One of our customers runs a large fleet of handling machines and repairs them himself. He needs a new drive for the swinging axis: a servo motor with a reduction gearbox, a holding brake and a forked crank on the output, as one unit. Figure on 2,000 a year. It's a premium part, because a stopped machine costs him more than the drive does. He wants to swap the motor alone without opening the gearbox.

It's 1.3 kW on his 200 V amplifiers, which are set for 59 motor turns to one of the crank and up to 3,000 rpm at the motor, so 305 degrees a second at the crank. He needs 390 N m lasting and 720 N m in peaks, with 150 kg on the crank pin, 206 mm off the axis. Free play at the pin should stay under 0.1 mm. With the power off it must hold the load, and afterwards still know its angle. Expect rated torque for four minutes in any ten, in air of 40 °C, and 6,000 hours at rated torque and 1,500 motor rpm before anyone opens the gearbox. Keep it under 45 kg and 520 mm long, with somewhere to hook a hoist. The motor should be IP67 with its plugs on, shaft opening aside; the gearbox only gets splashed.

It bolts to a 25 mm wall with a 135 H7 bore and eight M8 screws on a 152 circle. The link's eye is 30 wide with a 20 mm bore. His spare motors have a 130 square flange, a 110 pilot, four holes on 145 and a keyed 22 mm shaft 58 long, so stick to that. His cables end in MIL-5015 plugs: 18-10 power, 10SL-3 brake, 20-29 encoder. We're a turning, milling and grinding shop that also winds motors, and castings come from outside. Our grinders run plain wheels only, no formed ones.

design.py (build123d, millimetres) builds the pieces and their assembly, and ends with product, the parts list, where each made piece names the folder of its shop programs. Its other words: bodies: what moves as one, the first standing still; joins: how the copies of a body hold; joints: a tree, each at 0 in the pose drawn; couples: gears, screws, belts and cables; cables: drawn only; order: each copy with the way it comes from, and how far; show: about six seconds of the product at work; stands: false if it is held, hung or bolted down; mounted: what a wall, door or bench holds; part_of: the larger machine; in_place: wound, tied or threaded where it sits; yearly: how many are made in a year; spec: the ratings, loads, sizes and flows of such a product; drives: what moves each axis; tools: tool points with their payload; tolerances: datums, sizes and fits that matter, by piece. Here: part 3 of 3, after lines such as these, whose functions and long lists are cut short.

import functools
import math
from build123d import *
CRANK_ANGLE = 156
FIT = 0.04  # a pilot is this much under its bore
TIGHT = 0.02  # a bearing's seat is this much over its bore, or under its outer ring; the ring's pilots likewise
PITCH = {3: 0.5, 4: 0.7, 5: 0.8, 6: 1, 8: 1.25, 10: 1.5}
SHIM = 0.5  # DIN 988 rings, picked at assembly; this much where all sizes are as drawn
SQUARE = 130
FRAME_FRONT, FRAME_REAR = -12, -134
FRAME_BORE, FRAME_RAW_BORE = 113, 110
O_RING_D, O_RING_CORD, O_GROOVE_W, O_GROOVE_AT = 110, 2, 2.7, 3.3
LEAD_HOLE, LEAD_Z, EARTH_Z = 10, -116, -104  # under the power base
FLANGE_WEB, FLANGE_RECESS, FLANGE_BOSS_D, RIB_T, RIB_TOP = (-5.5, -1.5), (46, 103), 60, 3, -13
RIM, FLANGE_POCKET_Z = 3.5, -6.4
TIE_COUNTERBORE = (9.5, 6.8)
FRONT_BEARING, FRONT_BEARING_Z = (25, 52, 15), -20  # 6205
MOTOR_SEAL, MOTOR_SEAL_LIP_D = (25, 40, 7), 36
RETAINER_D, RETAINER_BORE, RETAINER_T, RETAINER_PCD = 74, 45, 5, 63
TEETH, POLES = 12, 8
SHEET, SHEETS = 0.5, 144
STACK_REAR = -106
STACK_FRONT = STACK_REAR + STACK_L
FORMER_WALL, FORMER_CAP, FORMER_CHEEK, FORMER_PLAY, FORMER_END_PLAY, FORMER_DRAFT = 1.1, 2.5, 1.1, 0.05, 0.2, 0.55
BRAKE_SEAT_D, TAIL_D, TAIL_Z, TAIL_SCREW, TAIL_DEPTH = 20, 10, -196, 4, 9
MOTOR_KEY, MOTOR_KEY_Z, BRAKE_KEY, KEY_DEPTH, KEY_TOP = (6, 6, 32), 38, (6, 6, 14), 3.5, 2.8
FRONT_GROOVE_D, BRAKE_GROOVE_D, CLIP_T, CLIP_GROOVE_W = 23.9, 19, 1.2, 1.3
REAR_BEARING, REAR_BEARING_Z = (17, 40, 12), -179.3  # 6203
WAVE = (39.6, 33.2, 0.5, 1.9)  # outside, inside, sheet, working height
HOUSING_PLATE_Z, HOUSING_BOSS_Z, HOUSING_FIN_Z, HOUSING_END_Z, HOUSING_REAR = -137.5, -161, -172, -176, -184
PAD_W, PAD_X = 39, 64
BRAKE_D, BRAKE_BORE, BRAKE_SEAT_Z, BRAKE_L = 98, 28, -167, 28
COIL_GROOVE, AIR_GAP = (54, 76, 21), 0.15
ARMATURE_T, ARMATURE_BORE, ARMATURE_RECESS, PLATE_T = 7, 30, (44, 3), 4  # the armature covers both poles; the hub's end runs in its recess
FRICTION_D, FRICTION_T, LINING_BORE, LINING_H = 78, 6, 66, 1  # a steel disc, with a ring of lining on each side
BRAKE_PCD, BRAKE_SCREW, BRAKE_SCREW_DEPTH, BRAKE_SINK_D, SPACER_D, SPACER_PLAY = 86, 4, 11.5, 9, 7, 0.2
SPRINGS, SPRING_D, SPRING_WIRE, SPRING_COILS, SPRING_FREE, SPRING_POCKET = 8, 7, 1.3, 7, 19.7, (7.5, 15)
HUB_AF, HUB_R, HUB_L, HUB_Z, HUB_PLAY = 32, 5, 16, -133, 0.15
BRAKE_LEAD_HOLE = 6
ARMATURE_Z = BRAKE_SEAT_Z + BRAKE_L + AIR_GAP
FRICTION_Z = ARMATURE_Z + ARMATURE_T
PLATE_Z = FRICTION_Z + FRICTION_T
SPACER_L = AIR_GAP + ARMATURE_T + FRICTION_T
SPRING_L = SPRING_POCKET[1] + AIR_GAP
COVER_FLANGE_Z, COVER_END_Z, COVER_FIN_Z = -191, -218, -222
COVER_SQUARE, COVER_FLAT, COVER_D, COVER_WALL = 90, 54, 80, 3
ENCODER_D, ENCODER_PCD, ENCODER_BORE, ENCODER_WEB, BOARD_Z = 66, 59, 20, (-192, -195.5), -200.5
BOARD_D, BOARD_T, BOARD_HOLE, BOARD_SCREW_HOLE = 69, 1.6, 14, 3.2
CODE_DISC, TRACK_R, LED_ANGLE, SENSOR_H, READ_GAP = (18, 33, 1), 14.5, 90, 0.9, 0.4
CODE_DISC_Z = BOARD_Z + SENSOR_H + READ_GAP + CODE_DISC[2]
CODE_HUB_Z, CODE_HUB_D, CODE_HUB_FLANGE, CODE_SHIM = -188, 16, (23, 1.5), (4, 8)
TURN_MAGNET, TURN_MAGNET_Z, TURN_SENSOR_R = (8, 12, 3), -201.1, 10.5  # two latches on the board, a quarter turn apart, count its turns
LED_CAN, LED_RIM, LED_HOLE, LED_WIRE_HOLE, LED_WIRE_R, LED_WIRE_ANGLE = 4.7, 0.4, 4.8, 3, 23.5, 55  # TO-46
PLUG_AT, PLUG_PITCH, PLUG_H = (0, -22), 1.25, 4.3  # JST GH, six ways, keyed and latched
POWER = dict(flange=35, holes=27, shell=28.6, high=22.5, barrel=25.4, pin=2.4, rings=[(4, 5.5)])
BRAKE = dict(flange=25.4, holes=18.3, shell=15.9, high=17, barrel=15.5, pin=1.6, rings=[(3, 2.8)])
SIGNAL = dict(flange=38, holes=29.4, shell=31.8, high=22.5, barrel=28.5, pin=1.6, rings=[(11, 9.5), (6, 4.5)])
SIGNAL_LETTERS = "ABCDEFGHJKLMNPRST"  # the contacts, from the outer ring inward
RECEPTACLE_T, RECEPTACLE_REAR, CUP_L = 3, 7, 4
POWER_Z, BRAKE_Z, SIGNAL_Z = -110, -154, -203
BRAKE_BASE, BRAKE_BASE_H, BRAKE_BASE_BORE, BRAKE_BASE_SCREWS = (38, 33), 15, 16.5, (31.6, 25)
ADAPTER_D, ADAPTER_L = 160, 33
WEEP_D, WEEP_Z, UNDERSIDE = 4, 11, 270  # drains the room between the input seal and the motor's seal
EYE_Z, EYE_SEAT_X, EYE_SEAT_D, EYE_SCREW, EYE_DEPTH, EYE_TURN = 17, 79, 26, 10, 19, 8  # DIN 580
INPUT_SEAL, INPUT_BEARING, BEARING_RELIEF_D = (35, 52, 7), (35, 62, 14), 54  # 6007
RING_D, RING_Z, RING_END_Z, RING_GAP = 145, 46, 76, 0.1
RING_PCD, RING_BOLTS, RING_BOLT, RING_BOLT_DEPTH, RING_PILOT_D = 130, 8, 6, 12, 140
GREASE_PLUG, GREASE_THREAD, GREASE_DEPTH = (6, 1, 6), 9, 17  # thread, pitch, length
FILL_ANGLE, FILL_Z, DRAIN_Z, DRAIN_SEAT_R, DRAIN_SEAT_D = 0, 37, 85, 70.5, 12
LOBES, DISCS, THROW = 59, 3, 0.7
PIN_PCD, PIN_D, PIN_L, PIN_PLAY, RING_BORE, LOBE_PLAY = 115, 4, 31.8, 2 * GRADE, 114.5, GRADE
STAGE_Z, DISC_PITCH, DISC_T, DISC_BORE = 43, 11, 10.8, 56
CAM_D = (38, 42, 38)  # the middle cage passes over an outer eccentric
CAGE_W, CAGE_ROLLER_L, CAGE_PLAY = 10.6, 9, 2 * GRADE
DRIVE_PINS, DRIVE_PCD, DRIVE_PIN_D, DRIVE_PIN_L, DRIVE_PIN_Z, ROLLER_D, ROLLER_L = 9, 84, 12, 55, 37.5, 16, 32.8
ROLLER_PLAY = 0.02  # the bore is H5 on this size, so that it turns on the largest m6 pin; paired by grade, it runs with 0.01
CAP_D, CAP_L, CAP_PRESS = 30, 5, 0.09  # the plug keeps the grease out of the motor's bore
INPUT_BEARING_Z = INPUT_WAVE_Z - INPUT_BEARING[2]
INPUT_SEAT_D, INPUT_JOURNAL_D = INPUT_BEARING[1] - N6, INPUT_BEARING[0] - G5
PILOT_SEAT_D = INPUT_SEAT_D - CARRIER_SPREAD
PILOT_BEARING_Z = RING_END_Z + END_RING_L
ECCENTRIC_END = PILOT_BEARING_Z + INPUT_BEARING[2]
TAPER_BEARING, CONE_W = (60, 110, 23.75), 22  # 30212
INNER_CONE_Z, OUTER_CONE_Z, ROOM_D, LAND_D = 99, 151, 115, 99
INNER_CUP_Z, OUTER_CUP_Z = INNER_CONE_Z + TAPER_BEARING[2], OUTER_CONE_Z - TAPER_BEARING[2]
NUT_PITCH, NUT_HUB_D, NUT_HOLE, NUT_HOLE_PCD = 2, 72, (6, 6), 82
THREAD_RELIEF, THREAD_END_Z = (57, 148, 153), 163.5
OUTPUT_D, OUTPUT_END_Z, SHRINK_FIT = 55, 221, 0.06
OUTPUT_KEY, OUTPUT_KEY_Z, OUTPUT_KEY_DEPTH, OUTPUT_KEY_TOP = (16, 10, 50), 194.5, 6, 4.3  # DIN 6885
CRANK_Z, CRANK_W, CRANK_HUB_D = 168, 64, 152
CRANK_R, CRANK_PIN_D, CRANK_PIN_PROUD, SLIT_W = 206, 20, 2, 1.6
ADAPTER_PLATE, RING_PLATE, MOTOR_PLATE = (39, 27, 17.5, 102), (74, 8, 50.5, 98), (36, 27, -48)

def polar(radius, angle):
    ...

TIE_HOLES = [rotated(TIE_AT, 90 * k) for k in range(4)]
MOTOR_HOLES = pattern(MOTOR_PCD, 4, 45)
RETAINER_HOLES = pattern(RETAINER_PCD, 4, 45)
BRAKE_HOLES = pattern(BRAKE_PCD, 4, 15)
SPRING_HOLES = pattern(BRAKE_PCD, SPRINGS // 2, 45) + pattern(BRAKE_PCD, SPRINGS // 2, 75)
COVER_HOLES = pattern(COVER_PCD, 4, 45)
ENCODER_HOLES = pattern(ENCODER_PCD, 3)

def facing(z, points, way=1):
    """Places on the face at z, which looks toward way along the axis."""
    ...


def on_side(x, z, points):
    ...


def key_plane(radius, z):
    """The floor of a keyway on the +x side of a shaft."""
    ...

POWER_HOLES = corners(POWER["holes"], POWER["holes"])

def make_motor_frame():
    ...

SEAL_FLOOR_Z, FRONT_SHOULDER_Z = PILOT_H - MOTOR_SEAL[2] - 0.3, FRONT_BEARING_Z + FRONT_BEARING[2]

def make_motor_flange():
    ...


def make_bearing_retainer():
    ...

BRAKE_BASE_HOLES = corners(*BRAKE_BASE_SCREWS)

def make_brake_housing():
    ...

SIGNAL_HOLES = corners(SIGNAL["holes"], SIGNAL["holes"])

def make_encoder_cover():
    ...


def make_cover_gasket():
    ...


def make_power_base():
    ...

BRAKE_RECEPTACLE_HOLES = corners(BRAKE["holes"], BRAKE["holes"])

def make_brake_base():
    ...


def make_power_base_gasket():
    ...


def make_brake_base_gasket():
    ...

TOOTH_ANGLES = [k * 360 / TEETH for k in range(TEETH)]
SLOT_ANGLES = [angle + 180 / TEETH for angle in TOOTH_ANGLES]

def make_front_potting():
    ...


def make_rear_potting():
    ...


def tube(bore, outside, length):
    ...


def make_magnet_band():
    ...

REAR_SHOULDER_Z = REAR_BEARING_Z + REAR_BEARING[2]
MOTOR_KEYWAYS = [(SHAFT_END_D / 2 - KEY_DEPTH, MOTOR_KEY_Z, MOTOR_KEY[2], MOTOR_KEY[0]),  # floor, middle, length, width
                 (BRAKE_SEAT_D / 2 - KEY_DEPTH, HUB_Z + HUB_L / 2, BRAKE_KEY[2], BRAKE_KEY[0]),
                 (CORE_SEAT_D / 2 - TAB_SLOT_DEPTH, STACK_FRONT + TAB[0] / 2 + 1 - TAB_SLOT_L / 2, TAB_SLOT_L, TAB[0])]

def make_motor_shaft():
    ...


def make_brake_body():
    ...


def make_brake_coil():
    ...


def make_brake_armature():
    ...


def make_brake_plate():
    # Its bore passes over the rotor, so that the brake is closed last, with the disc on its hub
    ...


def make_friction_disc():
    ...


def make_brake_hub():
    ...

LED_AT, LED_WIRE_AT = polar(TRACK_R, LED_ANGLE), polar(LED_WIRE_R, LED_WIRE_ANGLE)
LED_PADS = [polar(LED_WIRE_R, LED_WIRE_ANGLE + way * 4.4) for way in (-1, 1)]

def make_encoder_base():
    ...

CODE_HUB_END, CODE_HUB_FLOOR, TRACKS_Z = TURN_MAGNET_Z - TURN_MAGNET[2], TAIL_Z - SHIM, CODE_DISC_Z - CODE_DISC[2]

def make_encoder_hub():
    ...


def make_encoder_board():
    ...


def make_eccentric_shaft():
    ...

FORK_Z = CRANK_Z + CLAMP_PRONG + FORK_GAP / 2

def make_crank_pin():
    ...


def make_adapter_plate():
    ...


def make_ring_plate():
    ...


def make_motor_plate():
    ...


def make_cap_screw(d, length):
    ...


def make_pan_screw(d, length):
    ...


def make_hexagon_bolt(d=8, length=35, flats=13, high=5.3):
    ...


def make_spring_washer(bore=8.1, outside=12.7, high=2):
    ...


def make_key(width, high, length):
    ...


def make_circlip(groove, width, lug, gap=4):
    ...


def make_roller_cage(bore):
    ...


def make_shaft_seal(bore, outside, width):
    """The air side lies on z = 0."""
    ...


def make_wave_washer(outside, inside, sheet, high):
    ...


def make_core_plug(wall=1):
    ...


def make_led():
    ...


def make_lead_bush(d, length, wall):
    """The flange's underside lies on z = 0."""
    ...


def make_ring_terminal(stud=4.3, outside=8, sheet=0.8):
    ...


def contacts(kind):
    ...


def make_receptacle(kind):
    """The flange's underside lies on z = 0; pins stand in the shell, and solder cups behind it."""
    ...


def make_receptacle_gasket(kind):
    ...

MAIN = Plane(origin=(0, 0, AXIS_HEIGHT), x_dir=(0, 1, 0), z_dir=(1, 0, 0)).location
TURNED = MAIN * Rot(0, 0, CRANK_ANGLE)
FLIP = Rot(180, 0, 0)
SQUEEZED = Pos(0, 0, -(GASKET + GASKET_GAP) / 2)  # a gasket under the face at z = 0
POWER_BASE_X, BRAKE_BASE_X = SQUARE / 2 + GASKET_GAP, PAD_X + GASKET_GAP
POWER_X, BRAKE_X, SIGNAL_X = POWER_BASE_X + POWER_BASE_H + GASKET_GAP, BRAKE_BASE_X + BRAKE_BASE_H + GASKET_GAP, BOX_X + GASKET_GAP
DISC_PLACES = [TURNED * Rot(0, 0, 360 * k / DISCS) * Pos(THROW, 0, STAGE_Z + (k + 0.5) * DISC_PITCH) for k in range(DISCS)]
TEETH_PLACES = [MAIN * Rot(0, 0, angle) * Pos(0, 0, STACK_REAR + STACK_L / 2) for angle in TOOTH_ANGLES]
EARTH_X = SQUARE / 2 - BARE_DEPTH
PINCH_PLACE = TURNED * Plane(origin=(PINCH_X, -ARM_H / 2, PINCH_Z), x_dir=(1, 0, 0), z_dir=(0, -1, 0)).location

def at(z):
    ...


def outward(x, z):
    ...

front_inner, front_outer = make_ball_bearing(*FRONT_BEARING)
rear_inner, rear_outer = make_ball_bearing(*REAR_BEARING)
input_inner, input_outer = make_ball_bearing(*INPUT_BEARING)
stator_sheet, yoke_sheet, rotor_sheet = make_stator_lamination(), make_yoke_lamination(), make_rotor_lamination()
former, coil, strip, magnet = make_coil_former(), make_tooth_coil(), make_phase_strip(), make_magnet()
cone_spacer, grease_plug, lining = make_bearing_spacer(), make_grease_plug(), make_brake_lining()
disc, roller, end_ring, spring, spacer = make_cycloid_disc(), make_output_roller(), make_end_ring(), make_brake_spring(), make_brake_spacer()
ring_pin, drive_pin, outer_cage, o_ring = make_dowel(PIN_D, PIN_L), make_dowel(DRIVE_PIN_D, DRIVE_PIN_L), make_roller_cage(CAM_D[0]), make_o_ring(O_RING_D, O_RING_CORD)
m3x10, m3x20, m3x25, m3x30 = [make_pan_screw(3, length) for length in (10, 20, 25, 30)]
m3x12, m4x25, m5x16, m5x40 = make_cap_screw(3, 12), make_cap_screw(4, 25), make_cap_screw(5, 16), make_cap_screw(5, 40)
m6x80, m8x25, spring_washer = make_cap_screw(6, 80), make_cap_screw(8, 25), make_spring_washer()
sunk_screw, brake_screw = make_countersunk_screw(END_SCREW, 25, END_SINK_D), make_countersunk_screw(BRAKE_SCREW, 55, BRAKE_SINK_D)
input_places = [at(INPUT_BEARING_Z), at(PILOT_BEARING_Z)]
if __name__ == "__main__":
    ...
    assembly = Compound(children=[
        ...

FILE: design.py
        TURNED * Pos(CRANK_R, 0, CRANK_Z - CRANK_PIN_PROUD) * make_crank_pin(),  # Crank pin-1
        PINCH_PLACE * tube(8.4, 16, 1.6),  # Pinch washer-1
        PINCH_PLACE * at(1.6) * Rot(0, 0, 20) * make_hexagon_bolt(),  # Pinch bolt-1
        TURNED * make_eccentric_shaft(),  # Eccentric shaft-1
        TURNED * at(ECCENTRIC_END - CAP_L) * make_core_plug(),  # Core plug-1
        *[TURNED * p * end_ring for p in (at(STAGE_Z) * FLIP, at(RING_END_Z))],  # End ring
        *[TURNED * p * input_inner for p in input_places],  # Input bearing inner ring
        *[MAIN * p * input_outer for p in input_places],  # Input bearing outer ring
        *[p * at(-DISC_T / 2) * disc for p in DISC_PLACES],  # Cycloid disc
        *[p * at(-CAGE_W / 2) * outer_cage for p in DISC_PLACES[::2]],  # Outer roller cage
        DISC_PLACES[1] * at(-CAGE_W / 2) * make_roller_cage(CAM_D[1]),  # Middle roller cage-1
        MAIN * make_motor_flange(),  # Motor flange-1
        *[MAIN * p * spring_washer for p in facing(FRAME_FRONT, MOTOR_HOLES, -1)],  # Spring washer
        *[MAIN * p * m8x25 for p in facing(FRAME_FRONT - 2, MOTOR_HOLES, -1)],  # Motor screw
        MAIN * at(SEAL_FLOOR_Z) * make_shaft_seal(*MOTOR_SEAL),  # Motor seal-1
        MAIN * at(FRONT_BEARING_Z) * front_outer,  # Front bearing outer ring-1
        TURNED * at(FRONT_BEARING_Z) * front_inner,  # Front bearing inner ring-1
        MAIN * at(FRONT_BEARING_Z - RETAINER_T) * make_bearing_retainer(),  # Bearing retainer-1
        *[MAIN * p * m4x25 for p in facing(FLANGE_WEB[1], RETAINER_HOLES)],  # Retainer screw
        *[MAIN * p * m5x16 for p in facing(-TIE_COUNTERBORE[1], TIE_HOLES)],  # Flange screw
        MAIN * make_motor_frame(),  # Motor frame-1
        *[MAIN * at(z) * o_ring for z in (FRAME_FRONT - O_GROOVE_AT, FRAME_REAR + O_GROOVE_AT)],  # Frame O-ring
        *[MAIN * at(STACK_REAR + k * SHEET) * stator_sheet for k in range(SHEETS)],  # Stator lamination
        *[MAIN * at(STACK_REAR + k * SHEET) * yoke_sheet for k in range(SHEETS)],  # Yoke lamination
        *[p * former for p in TEETH_PLACES],  # Coil former
        *[p * coil for p in TEETH_PLACES],  # Stator coil
        *[p * Rot(0, 0, SLOT_ANGLES[0]) * strip for p in TEETH_PLACES],  # Phase strip
        MAIN * at(STACK_FRONT) * make_front_potting(),  # Front potting-1
        MAIN * at(STACK_REAR) * FLIP * make_rear_potting(),  # Rear potting-1
        TURNED * make_motor_shaft(),  # Motor shaft-1
        *[TURNED * at(STACK_FRONT - (k + 1) * SHEET) * rotor_sheet for k in range(SHEETS)],  # Rotor lamination
        *[TURNED * Rot(0, 0, 360 * k / POLES) * at(STACK_REAR) * magnet for k in range(POLES)],  # Rotor magnet
        TURNED * at(STACK_REAR) * make_magnet_band(),  # Magnet band-1
        TURNED * key_plane(*MOTOR_KEYWAYS[0][:2]).location * make_key(*MOTOR_KEY),  # Motor key-1
        TURNED * key_plane(*MOTOR_KEYWAYS[1][:2]).location * make_key(*BRAKE_KEY),  # Brake key-1
        TURNED * at(FRONT_SHOULDER_Z) * make_circlip(FRONT_GROOVE_D, 3, 4.4),  # Bearing circlip-1
        TURNED * at(HUB_Z - CLIP_T) * make_circlip(BRAKE_GROOVE_D, 2.6, 4),  # Hub circlip-1
        TURNED * at(HUB_Z) * make_brake_hub(),  # Brake hub-1
        TURNED * at(FRICTION_Z + LINING_H) * make_friction_disc(),  # Friction disc-1
        *[TURNED * at(z) * lining for z in (FRICTION_Z, PLATE_Z - LINING_H)],  # Brake lining
        MAIN * make_brake_housing(),  # Brake housing-1
        *[MAIN * p * m5x40 for p in facing(HOUSING_BOSS_Z, TIE_HOLES, -1)],  # Housing screw
        MAIN * at(REAR_BEARING_Z - WAVE[3]) * make_wave_washer(*WAVE),  # Wave washer-1
        MAIN * at(REAR_BEARING_Z) * rear_outer,  # Rear bearing outer ring-1
        TURNED * at(REAR_BEARING_Z) * rear_inner,  # Rear bearing inner ring-1
        MAIN * at(BRAKE_SEAT_Z) * make_brake_body(),  # Brake body-1
        MAIN * at(BRAKE_SEAT_Z + BRAKE_L - COIL_GROOVE[2]) * make_brake_coil(),  # Brake coil-1
        *[MAIN * p * spring for p in facing(ARMATURE_Z - SPRING_L, SPRING_HOLES)],  # Brake spring
        *[MAIN * p * spacer for p in facing(BRAKE_SEAT_Z + BRAKE_L, BRAKE_HOLES)],  # Brake spacer
        MAIN * at(ARMATURE_Z) * make_brake_armature(),  # Brake armature-1
        MAIN * at(PLATE_Z) * make_brake_plate(),  # Brake plate-1
        *[MAIN * p * brake_screw for p in facing(PLATE_Z + PLATE_T, BRAKE_HOLES)],  # Brake screw
        MAIN * make_encoder_base(),  # Encoder base-1
        MAIN * Pos(*LED_AT, ENCODER_WEB[0] + LED_RIM) * FLIP * make_led(),  # Encoder LED-1
        TURNED * make_encoder_hub(),  # Encoder hub-1
        TURNED * at(CODE_DISC_Z) * FLIP * tube(*CODE_DISC),  # Code disc-1
        TURNED * at(TURN_MAGNET_Z) * FLIP * tube(*TURN_MAGNET),  # Turn counter magnet-1
        TURNED * at(CODE_HUB_FLOOR) * tube(CODE_SHIM[0] + 0.1, CODE_SHIM[1], SHIM),  # Encoder shim-1
        TURNED * at(CODE_HUB_END) * FLIP * make_cap_screw(TAIL_SCREW, 16),  # Encoder hub screw-1
        MAIN * at(BOARD_Z) * FLIP * make_encoder_board(),  # Encoder board-1
        *[MAIN * p * m3x25 for p in facing(BOARD_Z - BOARD_T, ENCODER_HOLES, -1)],  # Board screw
        MAIN * at(HOUSING_REAR) * SQUEEZED * make_cover_gasket(),  # Cover gasket-1
        MAIN * make_encoder_cover(),  # Encoder cover-1
        *[MAIN * p * m3x12 for p in facing(COVER_FLANGE_Z, COVER_HOLES, -1)],  # Cover screw
        outward(EARTH_X, LEAD_Z) * make_lead_bush(LEAD_HOLE, 9, 0.8),  # Power lead bush-1
        outward(PAD_X, BRAKE_Z) * make_lead_bush(BRAKE_LEAD_HOLE, 13, 0.8),  # Brake lead bush-1
        MAIN * Pos(*LED_WIRE_AT, ENCODER_WEB[0]) * make_lead_bush(LED_WIRE_HOLE, 4, 0.4),  # Lamp lead bush-1
        outward(EARTH_X, EARTH_Z) * Rot(0, 0, 90) * make_ring_terminal(),  # Earth terminal-1
        outward(EARTH_X + 0.8, EARTH_Z) * make_spring_washer(4.1, 7, 1.2),  # Earth washer-1
        outward(EARTH_X + 2, EARTH_Z) * make_pan_screw(4, 8),  # Earth screw-1
        outward(POWER_BASE_X, POWER_Z) * SQUEEZED * make_power_base_gasket(),  # Power base gasket-1
        outward(POWER_BASE_X, POWER_Z) * make_power_base(),  # Power base-1
        outward(POWER_X, POWER_Z) * SQUEEZED * make_receptacle_gasket(POWER),  # Power receptacle gasket-1
        outward(POWER_X, POWER_Z) * make_receptacle(POWER),  # Power receptacle-1
        *[MAIN * p * m3x30 for p in on_side(POWER_X + RECEPTACLE_T, POWER_Z, POWER_HOLES)],  # Power base screw
        outward(BRAKE_BASE_X, BRAKE_Z) * SQUEEZED * make_brake_base_gasket(),  # Brake base gasket-1
        outward(BRAKE_BASE_X, BRAKE_Z) * make_brake_base(),  # Brake base-1
        *[MAIN * p * m3x20 for p in on_side(BRAKE_BASE_X + BRAKE_BASE_H, BRAKE_Z, BRAKE_BASE_HOLES)],  # Brake base screw
        outward(BRAKE_X, BRAKE_Z) * SQUEEZED * make_receptacle_gasket(BRAKE),  # Brake receptacle gasket-1
        outward(BRAKE_X, BRAKE_Z) * make_receptacle(BRAKE),  # Brake receptacle-1
        outward(SIGNAL_X, SIGNAL_Z) * SQUEEZED * make_receptacle_gasket(SIGNAL),  # Encoder receptacle gasket-1
        outward(SIGNAL_X, SIGNAL_Z) * make_receptacle(SIGNAL),  # Encoder receptacle-1
        *[MAIN * p * m3x10 for p in on_side(BRAKE_X + RECEPTACLE_T, BRAKE_Z, BRAKE_RECEPTACLE_HOLES) + on_side(SIGNAL_X + RECEPTACLE_T, SIGNAL_Z, SIGNAL_HOLES)],  # Receptacle screw
        MAIN * Rot(0, 0, ADAPTER_PLATE[3]) * at(ADAPTER_PLATE[2]) * make_adapter_plate(),  # Adapter rating plate-1
        MAIN * Rot(0, 0, RING_PLATE[3]) * at(RING_PLATE[2]) * make_ring_plate(),  # Ring rating plate-1
        outward(SQUARE / 2, MOTOR_PLATE[2]) * make_motor_plate(),  # Motor rating plate-1
    ])


def copies(name, count, first=1):
    return [f"{name}-{k}" for k in range(first, first + count)]


def spot(place):
    return [round(v, 3) for v in place.position]


def lead(d, colour, *points):
    """A wire through points in the main axis's frame; each has its direction after it."""
    return {"d": d, "finish": f"{colour} plastic", "through": [["frame", spot(MAIN * Pos(*p)), [way[2], way[0], way[1]]] for p, way in zip(points[::2], points[1::2])]}


def coil_link(phase, first, last):
    """Sleeved winding wire behind the coil heads, from one tooth's coil round to another's."""
    radius, start, end = LINK_R + LINK_PITCH * phase, first * 360 / TEETH + 3, last * 360 / TEETH - 3
    arc = [part for share in (0.25, 0.5, 0.75) for angle in [start + share * (end - start)] for part in ((*polar(radius, angle), LINK_Z), (*polar(1, angle + 90), 0))]
    return lead(1.6, "brown", (*polar(radius, start), COIL_END_Z), BACK, *arc, (*polar(radius, end), COIL_END_Z), ALONG)


def cup(x, z, contact):
    return -(x - RECEPTACLE_REAR - CUP_L), contact[1], z + contact[0]


def slack(x, z, radius, start, end):
    """A service loop under a receptacle, round its axis from one angle to another."""
    turns = [start + k * (end - start) / 6 for k in range(7)]
    return [part for angle in turns for (u, v), (du, dv) in [(polar(radius, angle), polar(1, angle + 90))] for part in ((-x, v, z + u), (0, dv, du))]


def encoder_lead(way, contact, colour):
    """One core of the pigtail: from its cup, the long way round behind the board, and down into the plug."""
    radius = math.hypot(*PLUG_AT) + (way - 2.5) * PLUG_PITCH
    arc = [part for angle in range(130, -66, -39) for part in ((*polar(radius, angle), PIGTAIL_Z), (*polar(1, angle - 90), 0))]
    x, y, z = cup(SIGNAL_X, SIGNAL_Z, contacts(SIGNAL)[SIGNAL_LETTERS.index(contact)])
    return lead(1, colour, (x, y, z), INWARD, (-COVER_D / 2 + 4, y / 2, PIGTAIL_Z + 1), INWARD, *arc, (PLUG_AT[0], -radius, BOARD_Z - BOARD_T - PLUG_H), ALONG)


def step(names, way, travel):
    return {"put": [names] if isinstance(names, str) else names, "from": way, "travel": travel}


def made(folder, material, finish, **more):
    return {"folder": folder, "material": material, "finish": finish, **more}


def bought(name, material, finish, grams, **more):
    return {"bought": name, "material": material, "finish": finish, "grams": grams, **more}


FRONT, REAR, NEAR, UP = [1, 0, 0], [-1, 0, 0], [0, -1, 0], [0, 0, 1]
INWARD, ALONG, BACK = (1, 0, 0), (0, 0, 1), (0, 0, -1)
RADIAL = [0, *polar(1, CRANK_ANGLE)]
PINCH_WAY = [0, *polar(1, CRANK_ANGLE - 90)]
BLACK, STEEL, CAST_ALLOY, RACE = "#17181b paint", "ground steel", "aluminium A380", "bearing steel 100Cr6"
EARTH_CUP, *PHASE_CUPS = [cup(POWER_X, POWER_Z, c) for c in contacts(POWER)]
COIL_END_Z, FIRST_COIL = STACK_REAR - FORMER_CAP - 3, 5
LINK_R, LINK_PITCH, LINK_Z, PIGTAIL_Z = 39.5, 3, STACK_REAR - 11.3, -212.5
LED_LEG_Z = ENCODER_WEB[0] + LED_RIM + 3
STACKS = ("Stator lamination", "Yoke lamination", "Rotor lamination")

product = {
    "name": "Servo gear actuator with forked crank",
    "yearly": 2000,
    "pieces": {
        "Output housing": made("output_housing", "cast iron", BLACK),
        "Ring housing": made("ring_housing", "alloy steel 42CrMo4", BLACK),
        "End shield": made("end_shield", "cast iron", BLACK),
        "Adapter": made("adapter", "cast iron", BLACK),
        "Output shaft": made("output_shaft", "alloy steel 42CrMo4", STEEL,
                             threads=[{"male": True, "d": TAPER_BEARING[0], "pitch": NUT_PITCH, "from": [0, 0, THREAD_RELIEF[2]], "to": [0, 0, THREAD_END_Z]}]),
        "Output roller": made("output_roller", RACE, STEEL),
        "Pin support ring": made("pin_support_ring", "steel C45", STEEL),
        "Bearing spacer": made("bearing_spacer", "steel C45", STEEL),
        "Bearing nut": made("bearing_nut", "steel C45", "blackened steel", threads=[{"male": False, "d": TAPER_BEARING[0], "pitch": NUT_PITCH, "from": [0, 0, OUTER_CONE_Z], "to": [0, 0, THREAD_END_Z]}]),
        "Eccentric shaft": made("eccentric_shaft", "case-hardening steel 16MnCr5", STEEL),
        "End ring": made("end_ring", RACE, STEEL),
        "Cycloid disc": made("cycloid_disc", RACE, STEEL),
        "Crank": made("crank", "steel C45", "#857e72 steel"),
        "Crank pin": made("crank_pin", "case-hardening steel 16MnCr5", STEEL),
        "End plate": made("end_plate", "mild steel S235", "zinc steel"),
        "Motor frame": made("motor_frame", "aluminium 6063-T6", BLACK),
        "Motor flange": made("motor_flange", CAST_ALLOY, BLACK),
        "Brake housing": made("brake_housing", CAST_ALLOY, BLACK),
        "Encoder cover": made("encoder_cover", CAST_ALLOY, BLACK),
        "Power base": made("power_base", CAST_ALLOY, BLACK),
        "Brake base": made("brake_base", CAST_ALLOY, BLACK),
        "Bearing retainer": made("bearing_retainer", "mild steel S235", "zinc steel"),
        "Motor shaft": made("motor_shaft", "steel C45", STEEL),
        "Stator lamination": made("stator_lamination", "electrical steel M400-50A", "dark grey steel"),
        "Yoke lamination": made("yoke_lamination", "electrical steel M400-50A", "dark grey steel"),
        "Rotor lamination": made("rotor_lamination", "electrical steel M400-50A", "dark grey steel"),
        "Coil former": made("coil_former", "PBT-GF30 V0", "white plastic"),
        "Brake body": made("brake_body", "free-cutting steel 11SMnPb30", "zinc steel"),
        "Brake armature": made("brake_armature", "mild steel S235", STEEL),
        "Brake plate": made("brake_plate", "mild steel S235", STEEL),
        "Brake spacer": made("brake_spacer", "free-cutting steel 11SMnPb30", "bright steel"),
        "Brake spring": made("brake_spring", "spring steel", "bright steel"),
        "Friction disc": made("friction_disc", "steel C45", STEEL),
        "Brake hub": made("brake_hub", "steel C45", "bright steel"),
        "Encoder base": made("encoder_base", "aluminium 6061-T6", "aluminium"),
        "Encoder hub": made("encoder_hub", "aluminium 6061-T6", "aluminium"),
        "Encoder board": made("encoder_board", "FR4", "green plastic"),
        "Cover gasket": made("cover_gasket", "rubber NBR", "black rubber"),
        "Power base gasket": made("power_base_gasket", "rubber NBR", "black rubber"),
        "Brake base gasket": made("brake_base_gasket", "rubber NBR", "black rubber"),
        "Adapter rating plate": made("adapter_plate", "aluminium 1050-H14", "#f2c21a aluminium"),  # in black: LOAD WILL DROP. PROP CRANK BEFORE TAKING OFF MOTOR
        "Ring rating plate": made("ring_plate", "aluminium 1050-H14", "#6d6e6c aluminium"),
        "Motor rating plate": made("motor_plate", "aluminium 1050-H14", "#c9c6b4 aluminium"),
        "Stator coil": bought("enamelled copper winding wire 1.4 mm, grade 2, class F, 26 turns", "copper", "copper", 68),
        "Phase strip": bought("aramid insulating paper 0.25, class H, strip 13 x 88", "aramid paper", "#e4d9b4 plastic", 0.3),
        "Front potting": bought("epoxy potting resin, class F, 1 W/mK", "filled epoxy resin", "#3a2f28 plastic", 85),
        "Rear potting": bought("epoxy potting resin, class F, 1 W/mK", "filled epoxy resin", "#3a2f28 plastic", 100),
        "Brake coil": bought("enamelled copper winding wire 0.335 mm, 1310 turns, potted brake coil 24 V 11 W, 19.6 N m", "copper", "copper", 225),
        "Brake lining": bought("moulded brake lining ring 78 x 66 x 1, ground, asbestos-free, static friction 0.4 or more, 250 C", "resin-bonded friction material", "#6b4a2b plastic", 2.7),
        "Rotor magnet": bought("arc magnet NdFeB N38SH 64 x 58 x 72, 39 degrees", "NdFeB", "nickel", 33),
        "Magnet band": bought("resin glass banding tape 0.3", "glass fibre tape", "#d8c98a plastic", 7),
        "Code disc": bought("encoder code disc for iC-PN3356, chromium on glass, 33 x 18 x 1, 256 periods with nonius", "glass", "clear", 1.5),
        "Encoder LED": bought("collimated infrared LED iC-TL85, TO-46 with lens, 850 nm, 20 mA", "steel", "nickel", 0.3),
        "Turn counter magnet": bought("ring magnet 12 x 8 x 3, magnetised across, neodymium, grade SH", "neodymium magnet", "nickel", 1.4),
        "Encoder shim": bought("shim ring 4 x 8 x 0.5, steel, DIN 988", "steel strip, cold rolled", "steel", 0.15),
        "Preload shim": bought("shim ring 60 x 75 x 0.5, steel, DIN 988", "steel strip, cold rolled", "steel", 6.2),
        "Taper bearing cup": bought("taper roller bearing 30212, 60 x 110 x 23.75", RACE, STEEL, 290),
        "Taper bearing cone": bought("taper roller bearing 30212, 60 x 110 x 23.75", RACE, STEEL, 590),
        "Input bearing inner ring": bought("deep groove ball bearing 6007 C3, 35 x 62 x 14, 16.8 kN", RACE, STEEL, 50),
        "Input bearing outer ring": bought("deep groove ball bearing 6007 C3, 35 x 62 x 14, 16.8 kN", RACE, STEEL, 105),
        "Front bearing inner ring": {"bought": "BEARING 6205"},
        "Front bearing outer ring": {"bought": "BEARING 6205"},
        "Rear bearing inner ring": {"bought": "BEARING 6203"},
        "Rear bearing outer ring": {"bought": "BEARING 6203"},
        # The cages are no stock sizes: a bearing maker supplies them to the stage's sizes
        "Outer roller cage": bought("roller and cage bearing 38 x 56 x 10.6, 13 rollers 9 x 9, 37 kN", RACE, STEEL, 72),
        "Middle roller cage": bought("roller and cage bearing 42 x 56 x 10.6, 17 rollers 7 x 9, 35 kN", RACE, STEEL, 58),
        "Ring pin": bought("hardened and ground needle roller 4 x 31.8, ISO 3096, G2, sorted in steps of 0.002", RACE, STEEL, 3.1),
        "Ring dowel": bought("hardened dowel pin 6 m6 x 20, steel, ISO 8734", RACE, STEEL, 4.4),
        "Output pin": bought("hardened dowel pin 12 m6 x 55, steel, ISO 8734", RACE, STEEL, 48),
        "Output seal": bought("rotary shaft seal 100 x 120 x 12, type A, nbr", "rubber", "black rubber", 85),
        "Input seal": bought("rotary shaft seal 35 x 52 x 7, pressure type, 2 bar at 3,000 rpm, fkm", "rubber", "black rubber", 18),
        "Motor seal": bought("rotary shaft seal 25 x 40 x 7, type A, fkm", "rubber", "black rubber", 12),
        "Frame O-ring": {"bought": "ORING 110x2"},
        "Nut O-ring": {"bought": "ORING 55x3.5"},
        "Core plug": bought("cup core plug 30 x 4.5", "steel", "zinc steel", 7),
        "Wave washer": bought("wave spring washer for bearing 6203, 39.6 x 33.2 x 0.5, 3.5 high, 70 N at 1.9", "spring steel", "bright steel", 1.4, flexible=True),
        "Input wave washer": bought("wave spring washer 35.5 x 42 x 0.6, for 35 mm shaft, 3.6 high, 100 N at 2", "spring steel", "bright steel", 1.9, flexible=True),
        "Grease plug": bought("taper screw plug M6x1, DIN 158 thread, 6 long, steel, hexagon socket 3", "mild steel S235", "blackened steel", 1,
                              threads=[{"male": True, "d": GREASE_PLUG[0], "pitch": GREASE_PLUG[1], "taper": "1:16", "from": [0, 0, 0], "to": [0, 0, -GREASE_PLUG[2]]}]),
        "Bearing circlip": bought("shaft circlip DIN 471 25 x 1.2, groove 23.9 x 1.3", "spring steel", "blackened steel", 2, flexible=True),
        "Hub circlip": bought("shaft circlip DIN 471 20 x 1.2, groove 19 x 1.3", "spring steel", "blackened steel", 1.3, flexible=True),
        "Motor key": bought("parallel key DIN6885 A 6 x 6 x 32, steel C45", "steel C45", "bright steel", 9),
        "Brake key": bought("parallel key DIN6885 A 6 x 6 x 14, steel C45", "steel C45", "bright steel", 4),
        "Crank key": bought("parallel key DIN6885 A 16 x 10 x 50, steel C45", "steel C45", "bright steel", 58),
        "Lifting eye": bought("eye bolt DIN580 M10, 230 kg, steel C15E", "forged steel C15E", "blackened steel", 93,
                              threads=[{"male": True, "d": EYE_SCREW, "pitch": PITCH[EYE_SCREW], "from": [0, 0, -17], "to": [0, 0, 0]}]),
        "Power receptacle": bought("box mount receptacle MS3102A18-10P, 4 pins, 500 V 23 A", "aluminium", "#4a4a40 paint", 32),
        "Brake receptacle": bought("box mount receptacle MS3102A10SL-3P, 3 pins, 500 V 13 A", "aluminium", "#4a4a40 paint", 12),
        "Encoder receptacle": bought("box mount receptacle MS3102A20-29P, 17 pins, 500 V 13 A", "aluminium", "#4a4a40 paint", 42),
        "Power receptacle gasket": bought("flange gasket MS52000, shell 18", "rubber", "black rubber", 1),
        "Brake receptacle gasket": bought("flange gasket MS52000, shell 10SL", "rubber", "black rubber", 0.6),
        "Encoder receptacle gasket": bought("flange gasket MS52000, shell 20", "rubber", "black rubber", 1),
        "Power lead bush": bought("insulating cable bush, nylon, for a 10 hole, 9 long", "PA6", "white plastic", 0.3),
        "Brake lead bush": bought("insulating cable bush, nylon, for a 6 hole, 13 long", "PA6", "white plastic", 0.2),
        "Lamp lead bush": bought("insulating cable bush, nylon, for a 3 hole, 4 long", "PA6", "white plastic", 0.02),
        "Earth terminal": bought("ring terminal M4, 1.5 mm2, flag type", "copper", "tin", 0.6),
        "Spring washer": bought("spring lock washer M8, DIN 7980, square section, 8.1 x 12.7 x 2", "spring steel", "zinc steel", 1.1),
        "Earth washer": bought("spring lock washer M4, DIN 7980, square section, 4.1 x 7 x 1.2", "spring steel", "zinc steel", 0.2),
        # Every screw but the earth's is set with thread locker, which also seals the open holes of the retainer's and the brake base's screws
        "Pinch washer": {"bought": "ISO7089 M8"},
        "Pinch bolt": {"bought": "ISO4017 M8x35"},
        "Motor screw": {"bought": "ISO4762 M8x25", "finish": "zinc steel"},
        "End plate screw": {"bought": "ISO10642 M8x25"},
        "Ring bolt": {"bought": "ISO4762 M6x80"},  # class 10.9
        "Housing screw": {"bought": "ISO4762 M5x40", "finish": "blackened steel"},
        "Flange screw": {"bought": "ISO4762 M5x16"},
        "Brake screw": {"bought": "ISO10642 M4x55"},
        "Retainer screw": {"bought": "ISO4762 M4x25"},
        "Encoder hub screw": {"bought": "ISO4762 M4x16"},
        "Cover screw": {"bought": "ISO4762 M3x12", "finish": "blackened steel"},
        "Earth screw": {"bought": "ISO7045 M4x8"},
        "Power base screw": {"bought": "ISO7045 M3x30", "finish": "blackened steel"},
        "Brake base screw": {"bought": "ISO7045 M3x20", "finish": "blackened steel"},
        "Board screw": {"bought": "ISO7045 M3x25"},
        "Receptacle screw": {"bought": "ISO7045 M3x10", "finish": "blackened steel"},
    },
    # The rollers on the output pins, the cages and the bearings' balls turn by themselves, and are listed with what carries them
    # The armature slides 0.15 on its spacers when the coil is on, and frees the friction disc; it is listed with the frame, brake applied
    "bodies": {
        "frame": ["Output housing-1"],
        "output": ["Output shaft-1", *copies("Output pin", DRIVE_PINS), *copies("Output roller", DRIVE_PINS), *copies("Taper bearing cone", 2), "Input bearing outer ring-2", "Pin support ring-1",
                   *copies("Bearing spacer", 2), "Preload shim-1", "Bearing nut-1", "Nut O-ring-1", "Crank key-1", "Crank-1", "End plate-1", *copies("End plate screw", 3),
                   "Crank pin-1", "Pinch washer-1", "Pinch bolt-1"],
        "rotor": ["Motor shaft-1", *copies("Rotor lamination", SHEETS), *copies("Rotor magnet", POLES), "Magnet band-1", "Motor key-1", "Brake key-1", "Bearing circlip-1", "Hub circlip-1",
                  "Brake hub-1", "Friction disc-1", *copies("Brake lining", 2), "Front bearing inner ring-1", "Rear bearing inner ring-1", "Encoder hub-1", "Code disc-1", "Turn counter magnet-1",
                  "Encoder shim-1", "Encoder hub screw-1", "Eccentric shaft-1", "Core plug-1", *copies("End ring", 2), "Input wave washer-1", *copies("Input bearing inner ring", 2)],
        "disc 1": ["Cycloid disc-1", "Outer roller cage-1"],
        "disc 2": ["Cycloid disc-2", "Middle roller cage-1"],
        "disc 3": ["Cycloid disc-3", "Outer roller cage-2"],
    },
    "joins": [
        *[[name, "Output housing-1", "press"] for name in (*copies("Taper bearing cup", 2), "Output seal-1")],
        *[[name, "Ring housing-1", "press"] for name in (*copies("Ring dowel", 2), "Output housing-1", "End shield-1")],
        *[[name, "Pin support ring-1", "press"] for name in copies("Output pin", DRIVE_PINS)],
        *[[name, "Output shaft-1", "press"] for name in (*copies("Taper bearing cone", 2), *copies("Output pin", DRIVE_PINS), "Input bearing outer ring-2", "Crank-1")],
        ["Input bearing outer ring-1", "End shield-1", "press"], ["Core plug-1", "Eccentric shaft-1", "press"],
        *[[name, "Motor shaft-1", "press"] for name in ("Front bearing inner ring-1", "Rear bearing inner ring-1")],
        ["Input seal-1", "Adapter-1", "press"], ["Motor seal-1", "Motor flange-1", "press"],
        ["Bearing circlip-1", "Motor shaft-1", "snap"], ["Hub circlip-1", "Motor shaft-1", "snap"], ["Crank pin-1", "Crank-1", "clamp"],
        # The stacks are of self-bonding sheet. The frame takes the stator warm and the glue sets at 130 C, so that it grips as it cools
        # Stacks, formers and magnets are bonded over their whole length; one sheet is named for all
        *[[f"{name}-{k}", f"{name}-{k + 1}", "glue"] for name in STACKS for k in range(1, SHEETS)],
        ["Stator lamination-1", "Yoke lamination-1", "glue"], ["Yoke lamination-1", "Motor frame-1", "glue"], ["Rotor lamination-1", "Motor shaft-1", "glue"],
        *[[name, resin, "glue"] for resin in ("Front potting-1", "Rear potting-1") for name in ("Motor frame-1", *copies("Stator coil", TEETH), *copies("Phase strip", TEETH))],
        *[[name, "Stator lamination-1", "glue"] for name in copies("Coil former", TEETH)],
        *[[f"Stator coil-{k + 1}", f"Coil former-{k + 1}", "glue"] for k in range(TEETH)],
        *[[name, other, "glue"] for name in copies("Rotor magnet", POLES) for other in ("Rotor lamination-1", "Magnet band-1")],
        ["Brake coil-1", "Brake body-1", "glue"], *[[name, "Friction disc-1", "glue"] for name in copies("Brake lining", 2)],
        ["Code disc-1", "Encoder hub-1", "glue"], ["Turn counter magnet-1", "Encoder hub-1", "glue"], ["Encoder LED-1", "Encoder base-1", "glue"],
        ["Power lead bush-1", "Motor frame-1", "glue"], ["Brake lead bush-1", "Brake housing-1", "glue"], ["Lamp lead bush-1", "Encoder base-1", "glue"],
        ["Adapter rating plate-1", "Adapter-1", "glue"], ["Ring rating plate-1", "Ring housing-1", "glue"], ["Motor rating plate-1", "Motor frame-1", "glue"],
    ],
    "joints": [
        {"name": "output", "type": "hinge", "on": "frame", "moves": "output", "at": spot(MAIN * at((INNER_CUP_Z + OUTER_CUP_Z) / 2)), "axis": REAR},
        {"name": "rotor", "type": "hinge", "on": "frame", "moves": "rotor", "at": spot(MAIN * at(FRONT_SHOULDER_Z)), "axis": REAR},
        *[{"name": f"disc {k + 1}", "type": "hinge", "on": "rotor", "moves": f"disc {k + 1}", "at": spot(place), "axis": REAR} for k, place in enumerate(DISC_PLACES)],
    ],
    # A disc falls back one lobe for each turn of its eccentric, and the rollers in its holes carry that to the output
    # The ratio is made where the lobes roll in the ring pins; each couple names the disc and roller that pass it on
    "couples": [
        {"follows": "rotor", "drive": "output", "ratio": -LOBES, "between": ["Cycloid disc-1", "Output roller-1"]},
        *[{"follows": f"disc {k + 1}", "drive": "output", "ratio": LOBES + 1, "between": [f"Cycloid disc-{k + 1}", f"Output roller-{3 * k + 1}"]} for k in range(DISCS)],
    ],
    # 8.34 N m at 1,500 rpm, times 59 and 80%; the amplifier caps the peak at what the reducer bears; the speed is that of 3,000 rpm
    "drives": [{"joint": "output", "by": ["Stator lamination-60", "Rotor magnet-1"], "rated": 390, "peak": 720, "speed": 305, "brake": True}],
    "tools": [{"on": "Crank pin-1", "at": spot(TURNED * Pos(CRANK_R, 0, FORK_Z)), "payload_kg": 150}],

    # Rails, all from the amplifier in its cabinet, which holds the fuses, the overload trip and the brake's suppressor, and whose stop circuit cuts motor and brake:
    #   motor: three phases, 200 V, 10.7 A rated and 28 A peak; power receptacle A, B, C to the star winding, D to the earth screw; 1.5 mm2
    #   brake: 24 V DC, 0.46 A; brake receptacle A, B to the coil; 0.5 mm2
    #   encoder: 5 V DC, 0.15 A and one RS-485 pair; encoder receptacle H, G, C, D to the plug in J1 of the board; the board's J2 feeds the LED, 20 mA
    #   battery: 3.6 V, 0.1 mA while the power is off, for the count of turns; encoder receptacle T, S to the same plug
    # The board's thermistor reports overheating to the amplifier, which trips
    # Power and brake leads are soldered with their receptacles held out of the bases, and their slack is stowed by a turn as these go home
    "cables": [
        *[lead(2.4, colour, start, INWARD, *slack(x, POWER_Z, radius, first, 470), (-SQUARE / 2 + 3, y, LEAD_Z + z), INWARD, (-FRAME_RAW_BORE / 2 + 1, y, LEAD_Z + z), INWARD,
               (*polar(LINK_R + 2 * LINK_PITCH, (FIRST_COIL + k) * 360 / TEETH - 3), COIL_END_Z), ALONG)
          for colour, start, (x, radius, first), (y, z), k in zip(("red", "white", "blue"), PHASE_CUPS, ((74, 9, 200), (74, 11.6, 290), (71.5, 9, 20)), ((2.2, -1), (-2.2, -1), (0, 1.5)), (0, 2, 1))],
        # Every third coil is of one phase; the four lie in series, and the last three meet in the star point
        *[coil_link(phase, k, k + 3) for phase in range(3) for k in range(FIRST_COIL + phase, FIRST_COIL + 9, 3)],
        *[coil_link(1, k, k + 1) for k in (FIRST_COIL + 9, FIRST_COIL + 10)],
        lead(2.4, "green", EARTH_CUP, INWARD, *slack(71.5, POWER_Z, 11.6, 110, 350), (-EARTH_X - 5, 6.5, EARTH_Z), INWARD),
        *[lead(1.4, "yellow", cup(BRAKE_X, BRAKE_Z, c), INWARD, *slack(67.5, BRAKE_Z, radius, first, first + 300), (-PAD_X + 2, y, BRAKE_Z), INWARD,
               (-BRAKE_D / 2 - 3, y, BRAKE_Z), INWARD, (-COIL_GROOVE[1] / 2, y, BRAKE_Z), INWARD) for c, y, radius, first in zip(contacts(BRAKE)[::2], (1, -1), (5.3, 7), (120, 0))],
        *[encoder_lead(way, contact, colour) for way, (contact, colour) in enumerate(zip("HGCDTS", ("red", "black", "blue", "white", "orange", "grey")))],
        *[lead(0.8, colour, (LED_AT[0] + x, LED_AT[1], LED_LEG_Z), (1, 0.3, 0), (LED_WIRE_AT[0], LED_WIRE_AT[1] + y, ENCODER_WEB[0] - 0.5), BACK, (*pad, BOARD_Z), BACK)
          for colour, x, y, pad in zip(("red", "black"), (1.25, -1.25), (-0.5, 0.5), LED_PADS)],
    ],
    "order": [
        step("Output housing-1", UP, 180),
        step("Taper bearing cup-1", REAR, 70), step("Taper bearing cup-2", FRONT, 50),
        {"group": "carrier", "steps": [
            step("Output shaft-1", UP, 110), step(copies("Output pin", DRIVE_PINS), REAR, 30), step("Taper bearing cone-1", FRONT, 140),
            step(["Input bearing outer ring-2", "Input bearing inner ring-2"], REAR, 60)]},
        step("@carrier", REAR, 180), step("Bearing spacer-1", FRONT, 120), step("Preload shim-1", FRONT, 110), step("Bearing spacer-2", FRONT, 110),
        step("Taper bearing cone-2", FRONT, 100), step("Bearing nut-1", FRONT, 80), step("Nut O-ring-1", FRONT, 65), step("Output seal-1", FRONT, 80),
        {"group": "ring", "steps": [step("Ring housing-1", UP, 150), step(copies("Ring dowel", 2), FRONT, 20)]},
        # The pins go in first, so that a disc which is turned wrongly doesn't enter
        step("@ring", REAR, 60), step(copies("Ring pin", LOBES + 1), REAR, 50), step(copies("Output roller", DRIVE_PINS), REAR, 50), step("End ring-2", REAR, 50),
        step("Cycloid disc-3", REAR, 50), step("Outer roller cage-2", REAR, 50),
        {"group": "eccentric", "steps": [step("Eccentric shaft-1", UP, 50), step("Core plug-1", FRONT, 15)]},
        step("@eccentric", REAR, 65),
        step("Middle roller cage-1", REAR, 60), step("Cycloid disc-2", REAR, 60), step("Outer roller cage-1", REAR, 50), step("Cycloid disc-1", REAR, 50),
        step(["Pin support ring-1", "End ring-1"], REAR, 45), step("Input wave washer-1", REAR, 35),
        # The bearing is pressed into the shield by its outer ring, and then slides onto the eccentric shaft with it
        {"group": "shield", "steps": [step("End shield-1", UP, 150), step(["Input bearing outer ring-1", "Input bearing inner ring-1"], FRONT, 25)]},
        step("@shield", REAR, 45),
        {"group": "adapter", "steps": [step("Adapter-1", UP, 170), step("Input seal-1", FRONT, 20)]},
        step("@adapter", REAR, 40), step(copies("Ring bolt", RING_BOLTS), REAR, 100),
        # Grease goes in at the end shield and the air comes out at the output housing
        step("Grease plug-1", [0, *polar(1, FILL_ANGLE)], 25), step("Grease plug-2", [0, *polar(1, UNDERSIDE)], 25),
        # The motor is built on its shaft, which the nest holds, so that the shaft itself takes the force that presses each bearing on
        {"group": "motor", "steps": [
            step("Motor shaft-1", UP, 40),
            *[step(name, REAR, 170) for name in copies("Rotor lamination", SHEETS)],
            step(copies("Rotor magnet", POLES), REAR, 170), {"put": ["Magnet band-1"], "in_place": "wound"},
            step("Brake key-1", RADIAL, 40), step("Brake hub-1", REAR, 85), step("Hub circlip-1", REAR, 70),
            {"group": "lined disc", "steps": [step("Friction disc-1", UP, 90), step("Brake lining-1", REAR, 10), step("Brake lining-2", FRONT, 10)]},
            step("@lined disc", REAR, 80),
            {"group": "brake", "steps": [
                step("Brake housing-1", UP, 140), step("Frame O-ring-2", FRONT, 15), step("Brake lead bush-1", NEAR, 20), step("Wave washer-1", FRONT, 65),
                step(["Rear bearing outer ring-1", "Rear bearing inner ring-1"], FRONT, 65),
                # The coil's leads are threaded out through the bush before the magnet goes in
                {"group": "magnet", "steps": [step("Brake body-1", UP, 110), step("Brake coil-1", FRONT, 30)]},
                step("@magnet", FRONT, 50), step(copies("Brake spring", SPRINGS), FRONT, 40), step("Brake armature-1", FRONT, 25), step(copies("Brake spacer", 4), FRONT, 25)]},
            # The brake goes on open, in sight and with the disc free on its hub; a sleeve presses the inner ring through the housing's rear hole
            step("@brake", REAR, 85), step("Brake plate-1", FRONT, 195), step(copies("Brake screw", 4), FRONT, 245),
            {"group": "wound frame", "steps": [
                step("Motor frame-1", UP, 140),
                {"group": "stator", "steps": [
                    *[step(name, FRONT, 10) for name in copies("Stator lamination", SHEETS)],
                    *[part for k, angle in enumerate(TOOTH_ANGLES, 1) for part in (
                        {"group": f"coil {k}", "steps": [step(f"Coil former-{k}", UP, 30), {"put": [f"Stator coil-{k}"], "in_place": "wound"}]}, step(f"@coil {k}", [0, *polar(1, angle)], 45))],
                    step(copies("Phase strip", TEETH), FRONT, 100),
                    {"group": "yoke", "steps": [step(name, FRONT, 10) for name in copies("Yoke lamination", SHEETS)]},
                    step("@yoke", FRONT, 95)]},
                step("@stator", FRONT, 115), step("Power lead bush-1", NEAR, 20), {"put": ["Front potting-1", "Rear potting-1"], "in_place": "poured"}]},
            # The frame is led over the rotor on a slide, against the magnets' pull
            step("@wound frame", FRONT, 200), step(copies("Housing screw", 4), REAR, 70),
            {"group": "flange", "steps": [
                step("Motor flange-1", UP, 140), step("Frame O-ring-1", REAR, 15), step(["Front bearing outer ring-1", "Front bearing inner ring-1"], REAR, 25),
                step("Bearing retainer-1", REAR, 15), step(copies("Retainer screw", 4), FRONT, 40)]},
            # The shaft stands on the shoulder of its tail, and a sleeve presses the inner ring through the seal's empty seat
            step("@flange", FRONT, 95), step(copies("Flange screw", 4), FRONT, 90), step("Bearing circlip-1", FRONT, 70), step("Motor seal-1", FRONT, 70),
            {"group": "lamp", "steps": [step("Encoder base-1", UP, 70), step(["Encoder LED-1", "Lamp lead bush-1"], FRONT, 20)]},
            step("@lamp", REAR, 25),
            {"group": "code wheel", "steps": [step("Encoder hub-1", UP, 30), step("Code disc-1", REAR, 15), step("Turn counter magnet-1", REAR, 10), step("Encoder shim-1", FRONT, 15)]},
            step("@code wheel", REAR, 25), step("Encoder hub screw-1", REAR, 25), step("Encoder board-1", REAR, 15), step(copies("Board screw", 3), REAR, 35),
            # The receptacle comes with its pigtail of 130 mm, which is plugged into the board while the cover is held beside it
            {"group": "cover", "steps": [
                step("Encoder cover-1", UP, 100), step("Encoder receptacle gasket-1", NEAR, 15), step("Encoder receptacle-1", NEAR, 40), step(copies("Receptacle screw", 4, 5), NEAR, 40)]},
            step("Cover gasket-1", REAR, 30), step("@cover", REAR, 35), step(copies("Cover screw", 4), REAR, 50),
            step("Earth terminal-1", NEAR, 20), step("Earth washer-1", NEAR, 15), step("Earth screw-1", NEAR, 15),
            step(["Power base gasket-1", "Brake base gasket-1"], NEAR, 15), step(["Power base-1", "Brake base-1"], NEAR, 25),
            step(copies("Brake base screw", 4), NEAR, 40), step(["Power receptacle gasket-1", "Brake receptacle gasket-1"], NEAR, 15),
            step(["Power receptacle-1", "Brake receptacle-1"], NEAR, 40), step(copies("Power base screw", 4) + copies("Receptacle screw", 4), NEAR, 55),
            step("Motor key-1", RADIAL, 80), step("Motor rating plate-1", NEAR, 50)]},
        step("@motor", REAR, 75), step(copies("Spring washer", 4), REAR, 215), step(copies("Motor screw", 4), REAR, 230),
        step("Lifting eye-1", NEAR, 55), step(["Adapter rating plate-1", "Ring rating plate-1"], UP, 30),
        step("Crank key-1", RADIAL, 70), step("Crank-1", FRONT, 70), step("End plate-1", FRONT, 20), step(copies("End plate screw", 3), FRONT, 35),
        step("Crank pin-1", REAR, 75), step("Pinch washer-1", PINCH_WAY, 15), step("Pinch bolt-1", PINCH_WAY, 45),
    ],
    "show": [{"move": {"output": 150}, "seconds": 2}, {"move": {"output": -30}, "seconds": 2.5}, {"move": {"output": 0}, "seconds": 1.5}],
    "stands": False,
    "mounted": ["Output housing-1"],  # by its flange, with the crank off while the nose goes through the wall
    "part_of": "handling machine",
    "tolerances": {
        "Motor frame": {"features": [*[{"at": [FRAME_BORE / 2, 0, z], "size": "H7"} for z in (FRAME_FRONT - 2, FRAME_REAR + 2)],
                                     *[{"at": [SQUARE / 2 - RIM, 0, z], "place": 0.05} for z in (FRAME_FRONT, FRAME_REAR)]]},
        "Motor flange": {"features": [{"at": [(FRAME_BORE - FIT) / 2, 0, FRAME_FRONT - 1], "size": "h7"},
                                      *[{"at": [x, 0, z], "place": 0.05} for x, z in ((SQUARE / 2 - RIM, FRAME_FRONT), (FRONT_BEARING[1] / 2 - 1, FRONT_SHOULDER_Z))]]},
        "Brake housing": {"features": [{"at": [(FRAME_BORE - FIT) / 2, 0, FRAME_REAR + 1], "size": "h7"},
                                       *[{"at": [x, 0, z], "place": 0.05} for x, z in ((SQUARE / 2 - RIM, FRAME_REAR), (REAR_BEARING[1] / 2 + 2, BRAKE_SEAT_Z))]]},
        "Motor shaft": {"features": [{"at": [bore / 2 + 0.6, 0, z], "place": 0.05} for bore, z in ((FRONT_BEARING[0], FRONT_BEARING_Z), (REAR_BEARING[0], REAR_SHOULDER_Z))]},
        "Brake spacer": {"features": [{"at": [SPACER_D / 2 - 0.5, 0, SPACER_L], "place": 0.01}]},
        "Brake armature": {"features": [{"at": [FRICTION_D / 2, 0, ARMATURE_T], "place": 0.01}]},
        "Friction disc": {"features": [{"at": [LINING_BORE / 2, 0, FRICTION_T - 2 * LINING_H], "place": 0.01}]},
        "Ring housing": {"features": [{"at": [-RING_D / 2, 0, RING_END_Z - 5], "size": "js6"}, {"at": [-RING_PILOT_D / 2, 0, STAGE_Z + 1.5], "size": "js6"},
                                      {"at": [-(PIN_PCD + PIN_D + PIN_PLAY) / 2, 0, RING_END_Z - 5], "size": "H7", "position": 0.025}]},  # the seats to the pilot; among themselves they lie within 0.003
        "Output housing": {"features": [{"at": [-(RING_D - TIGHT) / 2, 0, RING_END_Z - 5], "size": "JS6"}]},
        "End shield": {"features": [{"at": [-(RING_PILOT_D - TIGHT) / 2, 0, STAGE_Z + 1.5], "size": "JS6"}, {"at": [-(RING_D - FIT) / 2, 0, ADAPTER_L - 4], "size": "h7"},
                                    {"at": [-INPUT_SEAT_D / 2, 0, INPUT_BEARING_Z + INPUT_BEARING[2] / 2], "size": "JS6"}]},
        "Adapter": {"features": [{"at": [-RING_D / 2, 0, ADAPTER_L - 4], "size": "H7"}]},
        "Eccentric shaft": {"features": [{"at": [-INPUT_JOURNAL_D / 2, 0, z + INPUT_BEARING[2] / 2], "size": "js5"} for z in (INPUT_BEARING_Z, PILOT_BEARING_Z)]},
        "Crank": {"features": [{"at": [-OUTPUT_D / 2, 0, OUTPUT_KEY_Z], "size": "H6"}]},
        "Output shaft": {"features": [{"at": [-(OUTPUT_D + SHRINK_FIT) / 2, 0, OUTPUT_KEY_Z], "size": "js5"},
                                      {"at": [-PILOT_SEAT_D / 2, 0, PILOT_BEARING_Z + INPUT_BEARING[2] / 2], "size": "JS6"}]},
        "Output roller": {"features": [{"at": [-(DRIVE_PIN_D + ROLLER_PLAY) / 2, 0, ROLLER_L / 2], "size": "H5"}]},
        "together": [["Output shaft", "Pin support ring"]],
    },
    # The mass is an estimate: 11.5 kg of motor, 19 of reducer and 8 of crank. IP67 is the motor's; the output has one lip seal
    "spec": {"grams": 38500, "volts": 200, "watts": 1300, "ip": 67, "rpm": 3000, "mates": [["Output housing-1", "PCD 152"], ["Motor flange-1", "PCD 145"]],
             "loads": [{"joint": "output", "newton_metres": 720}]},
}
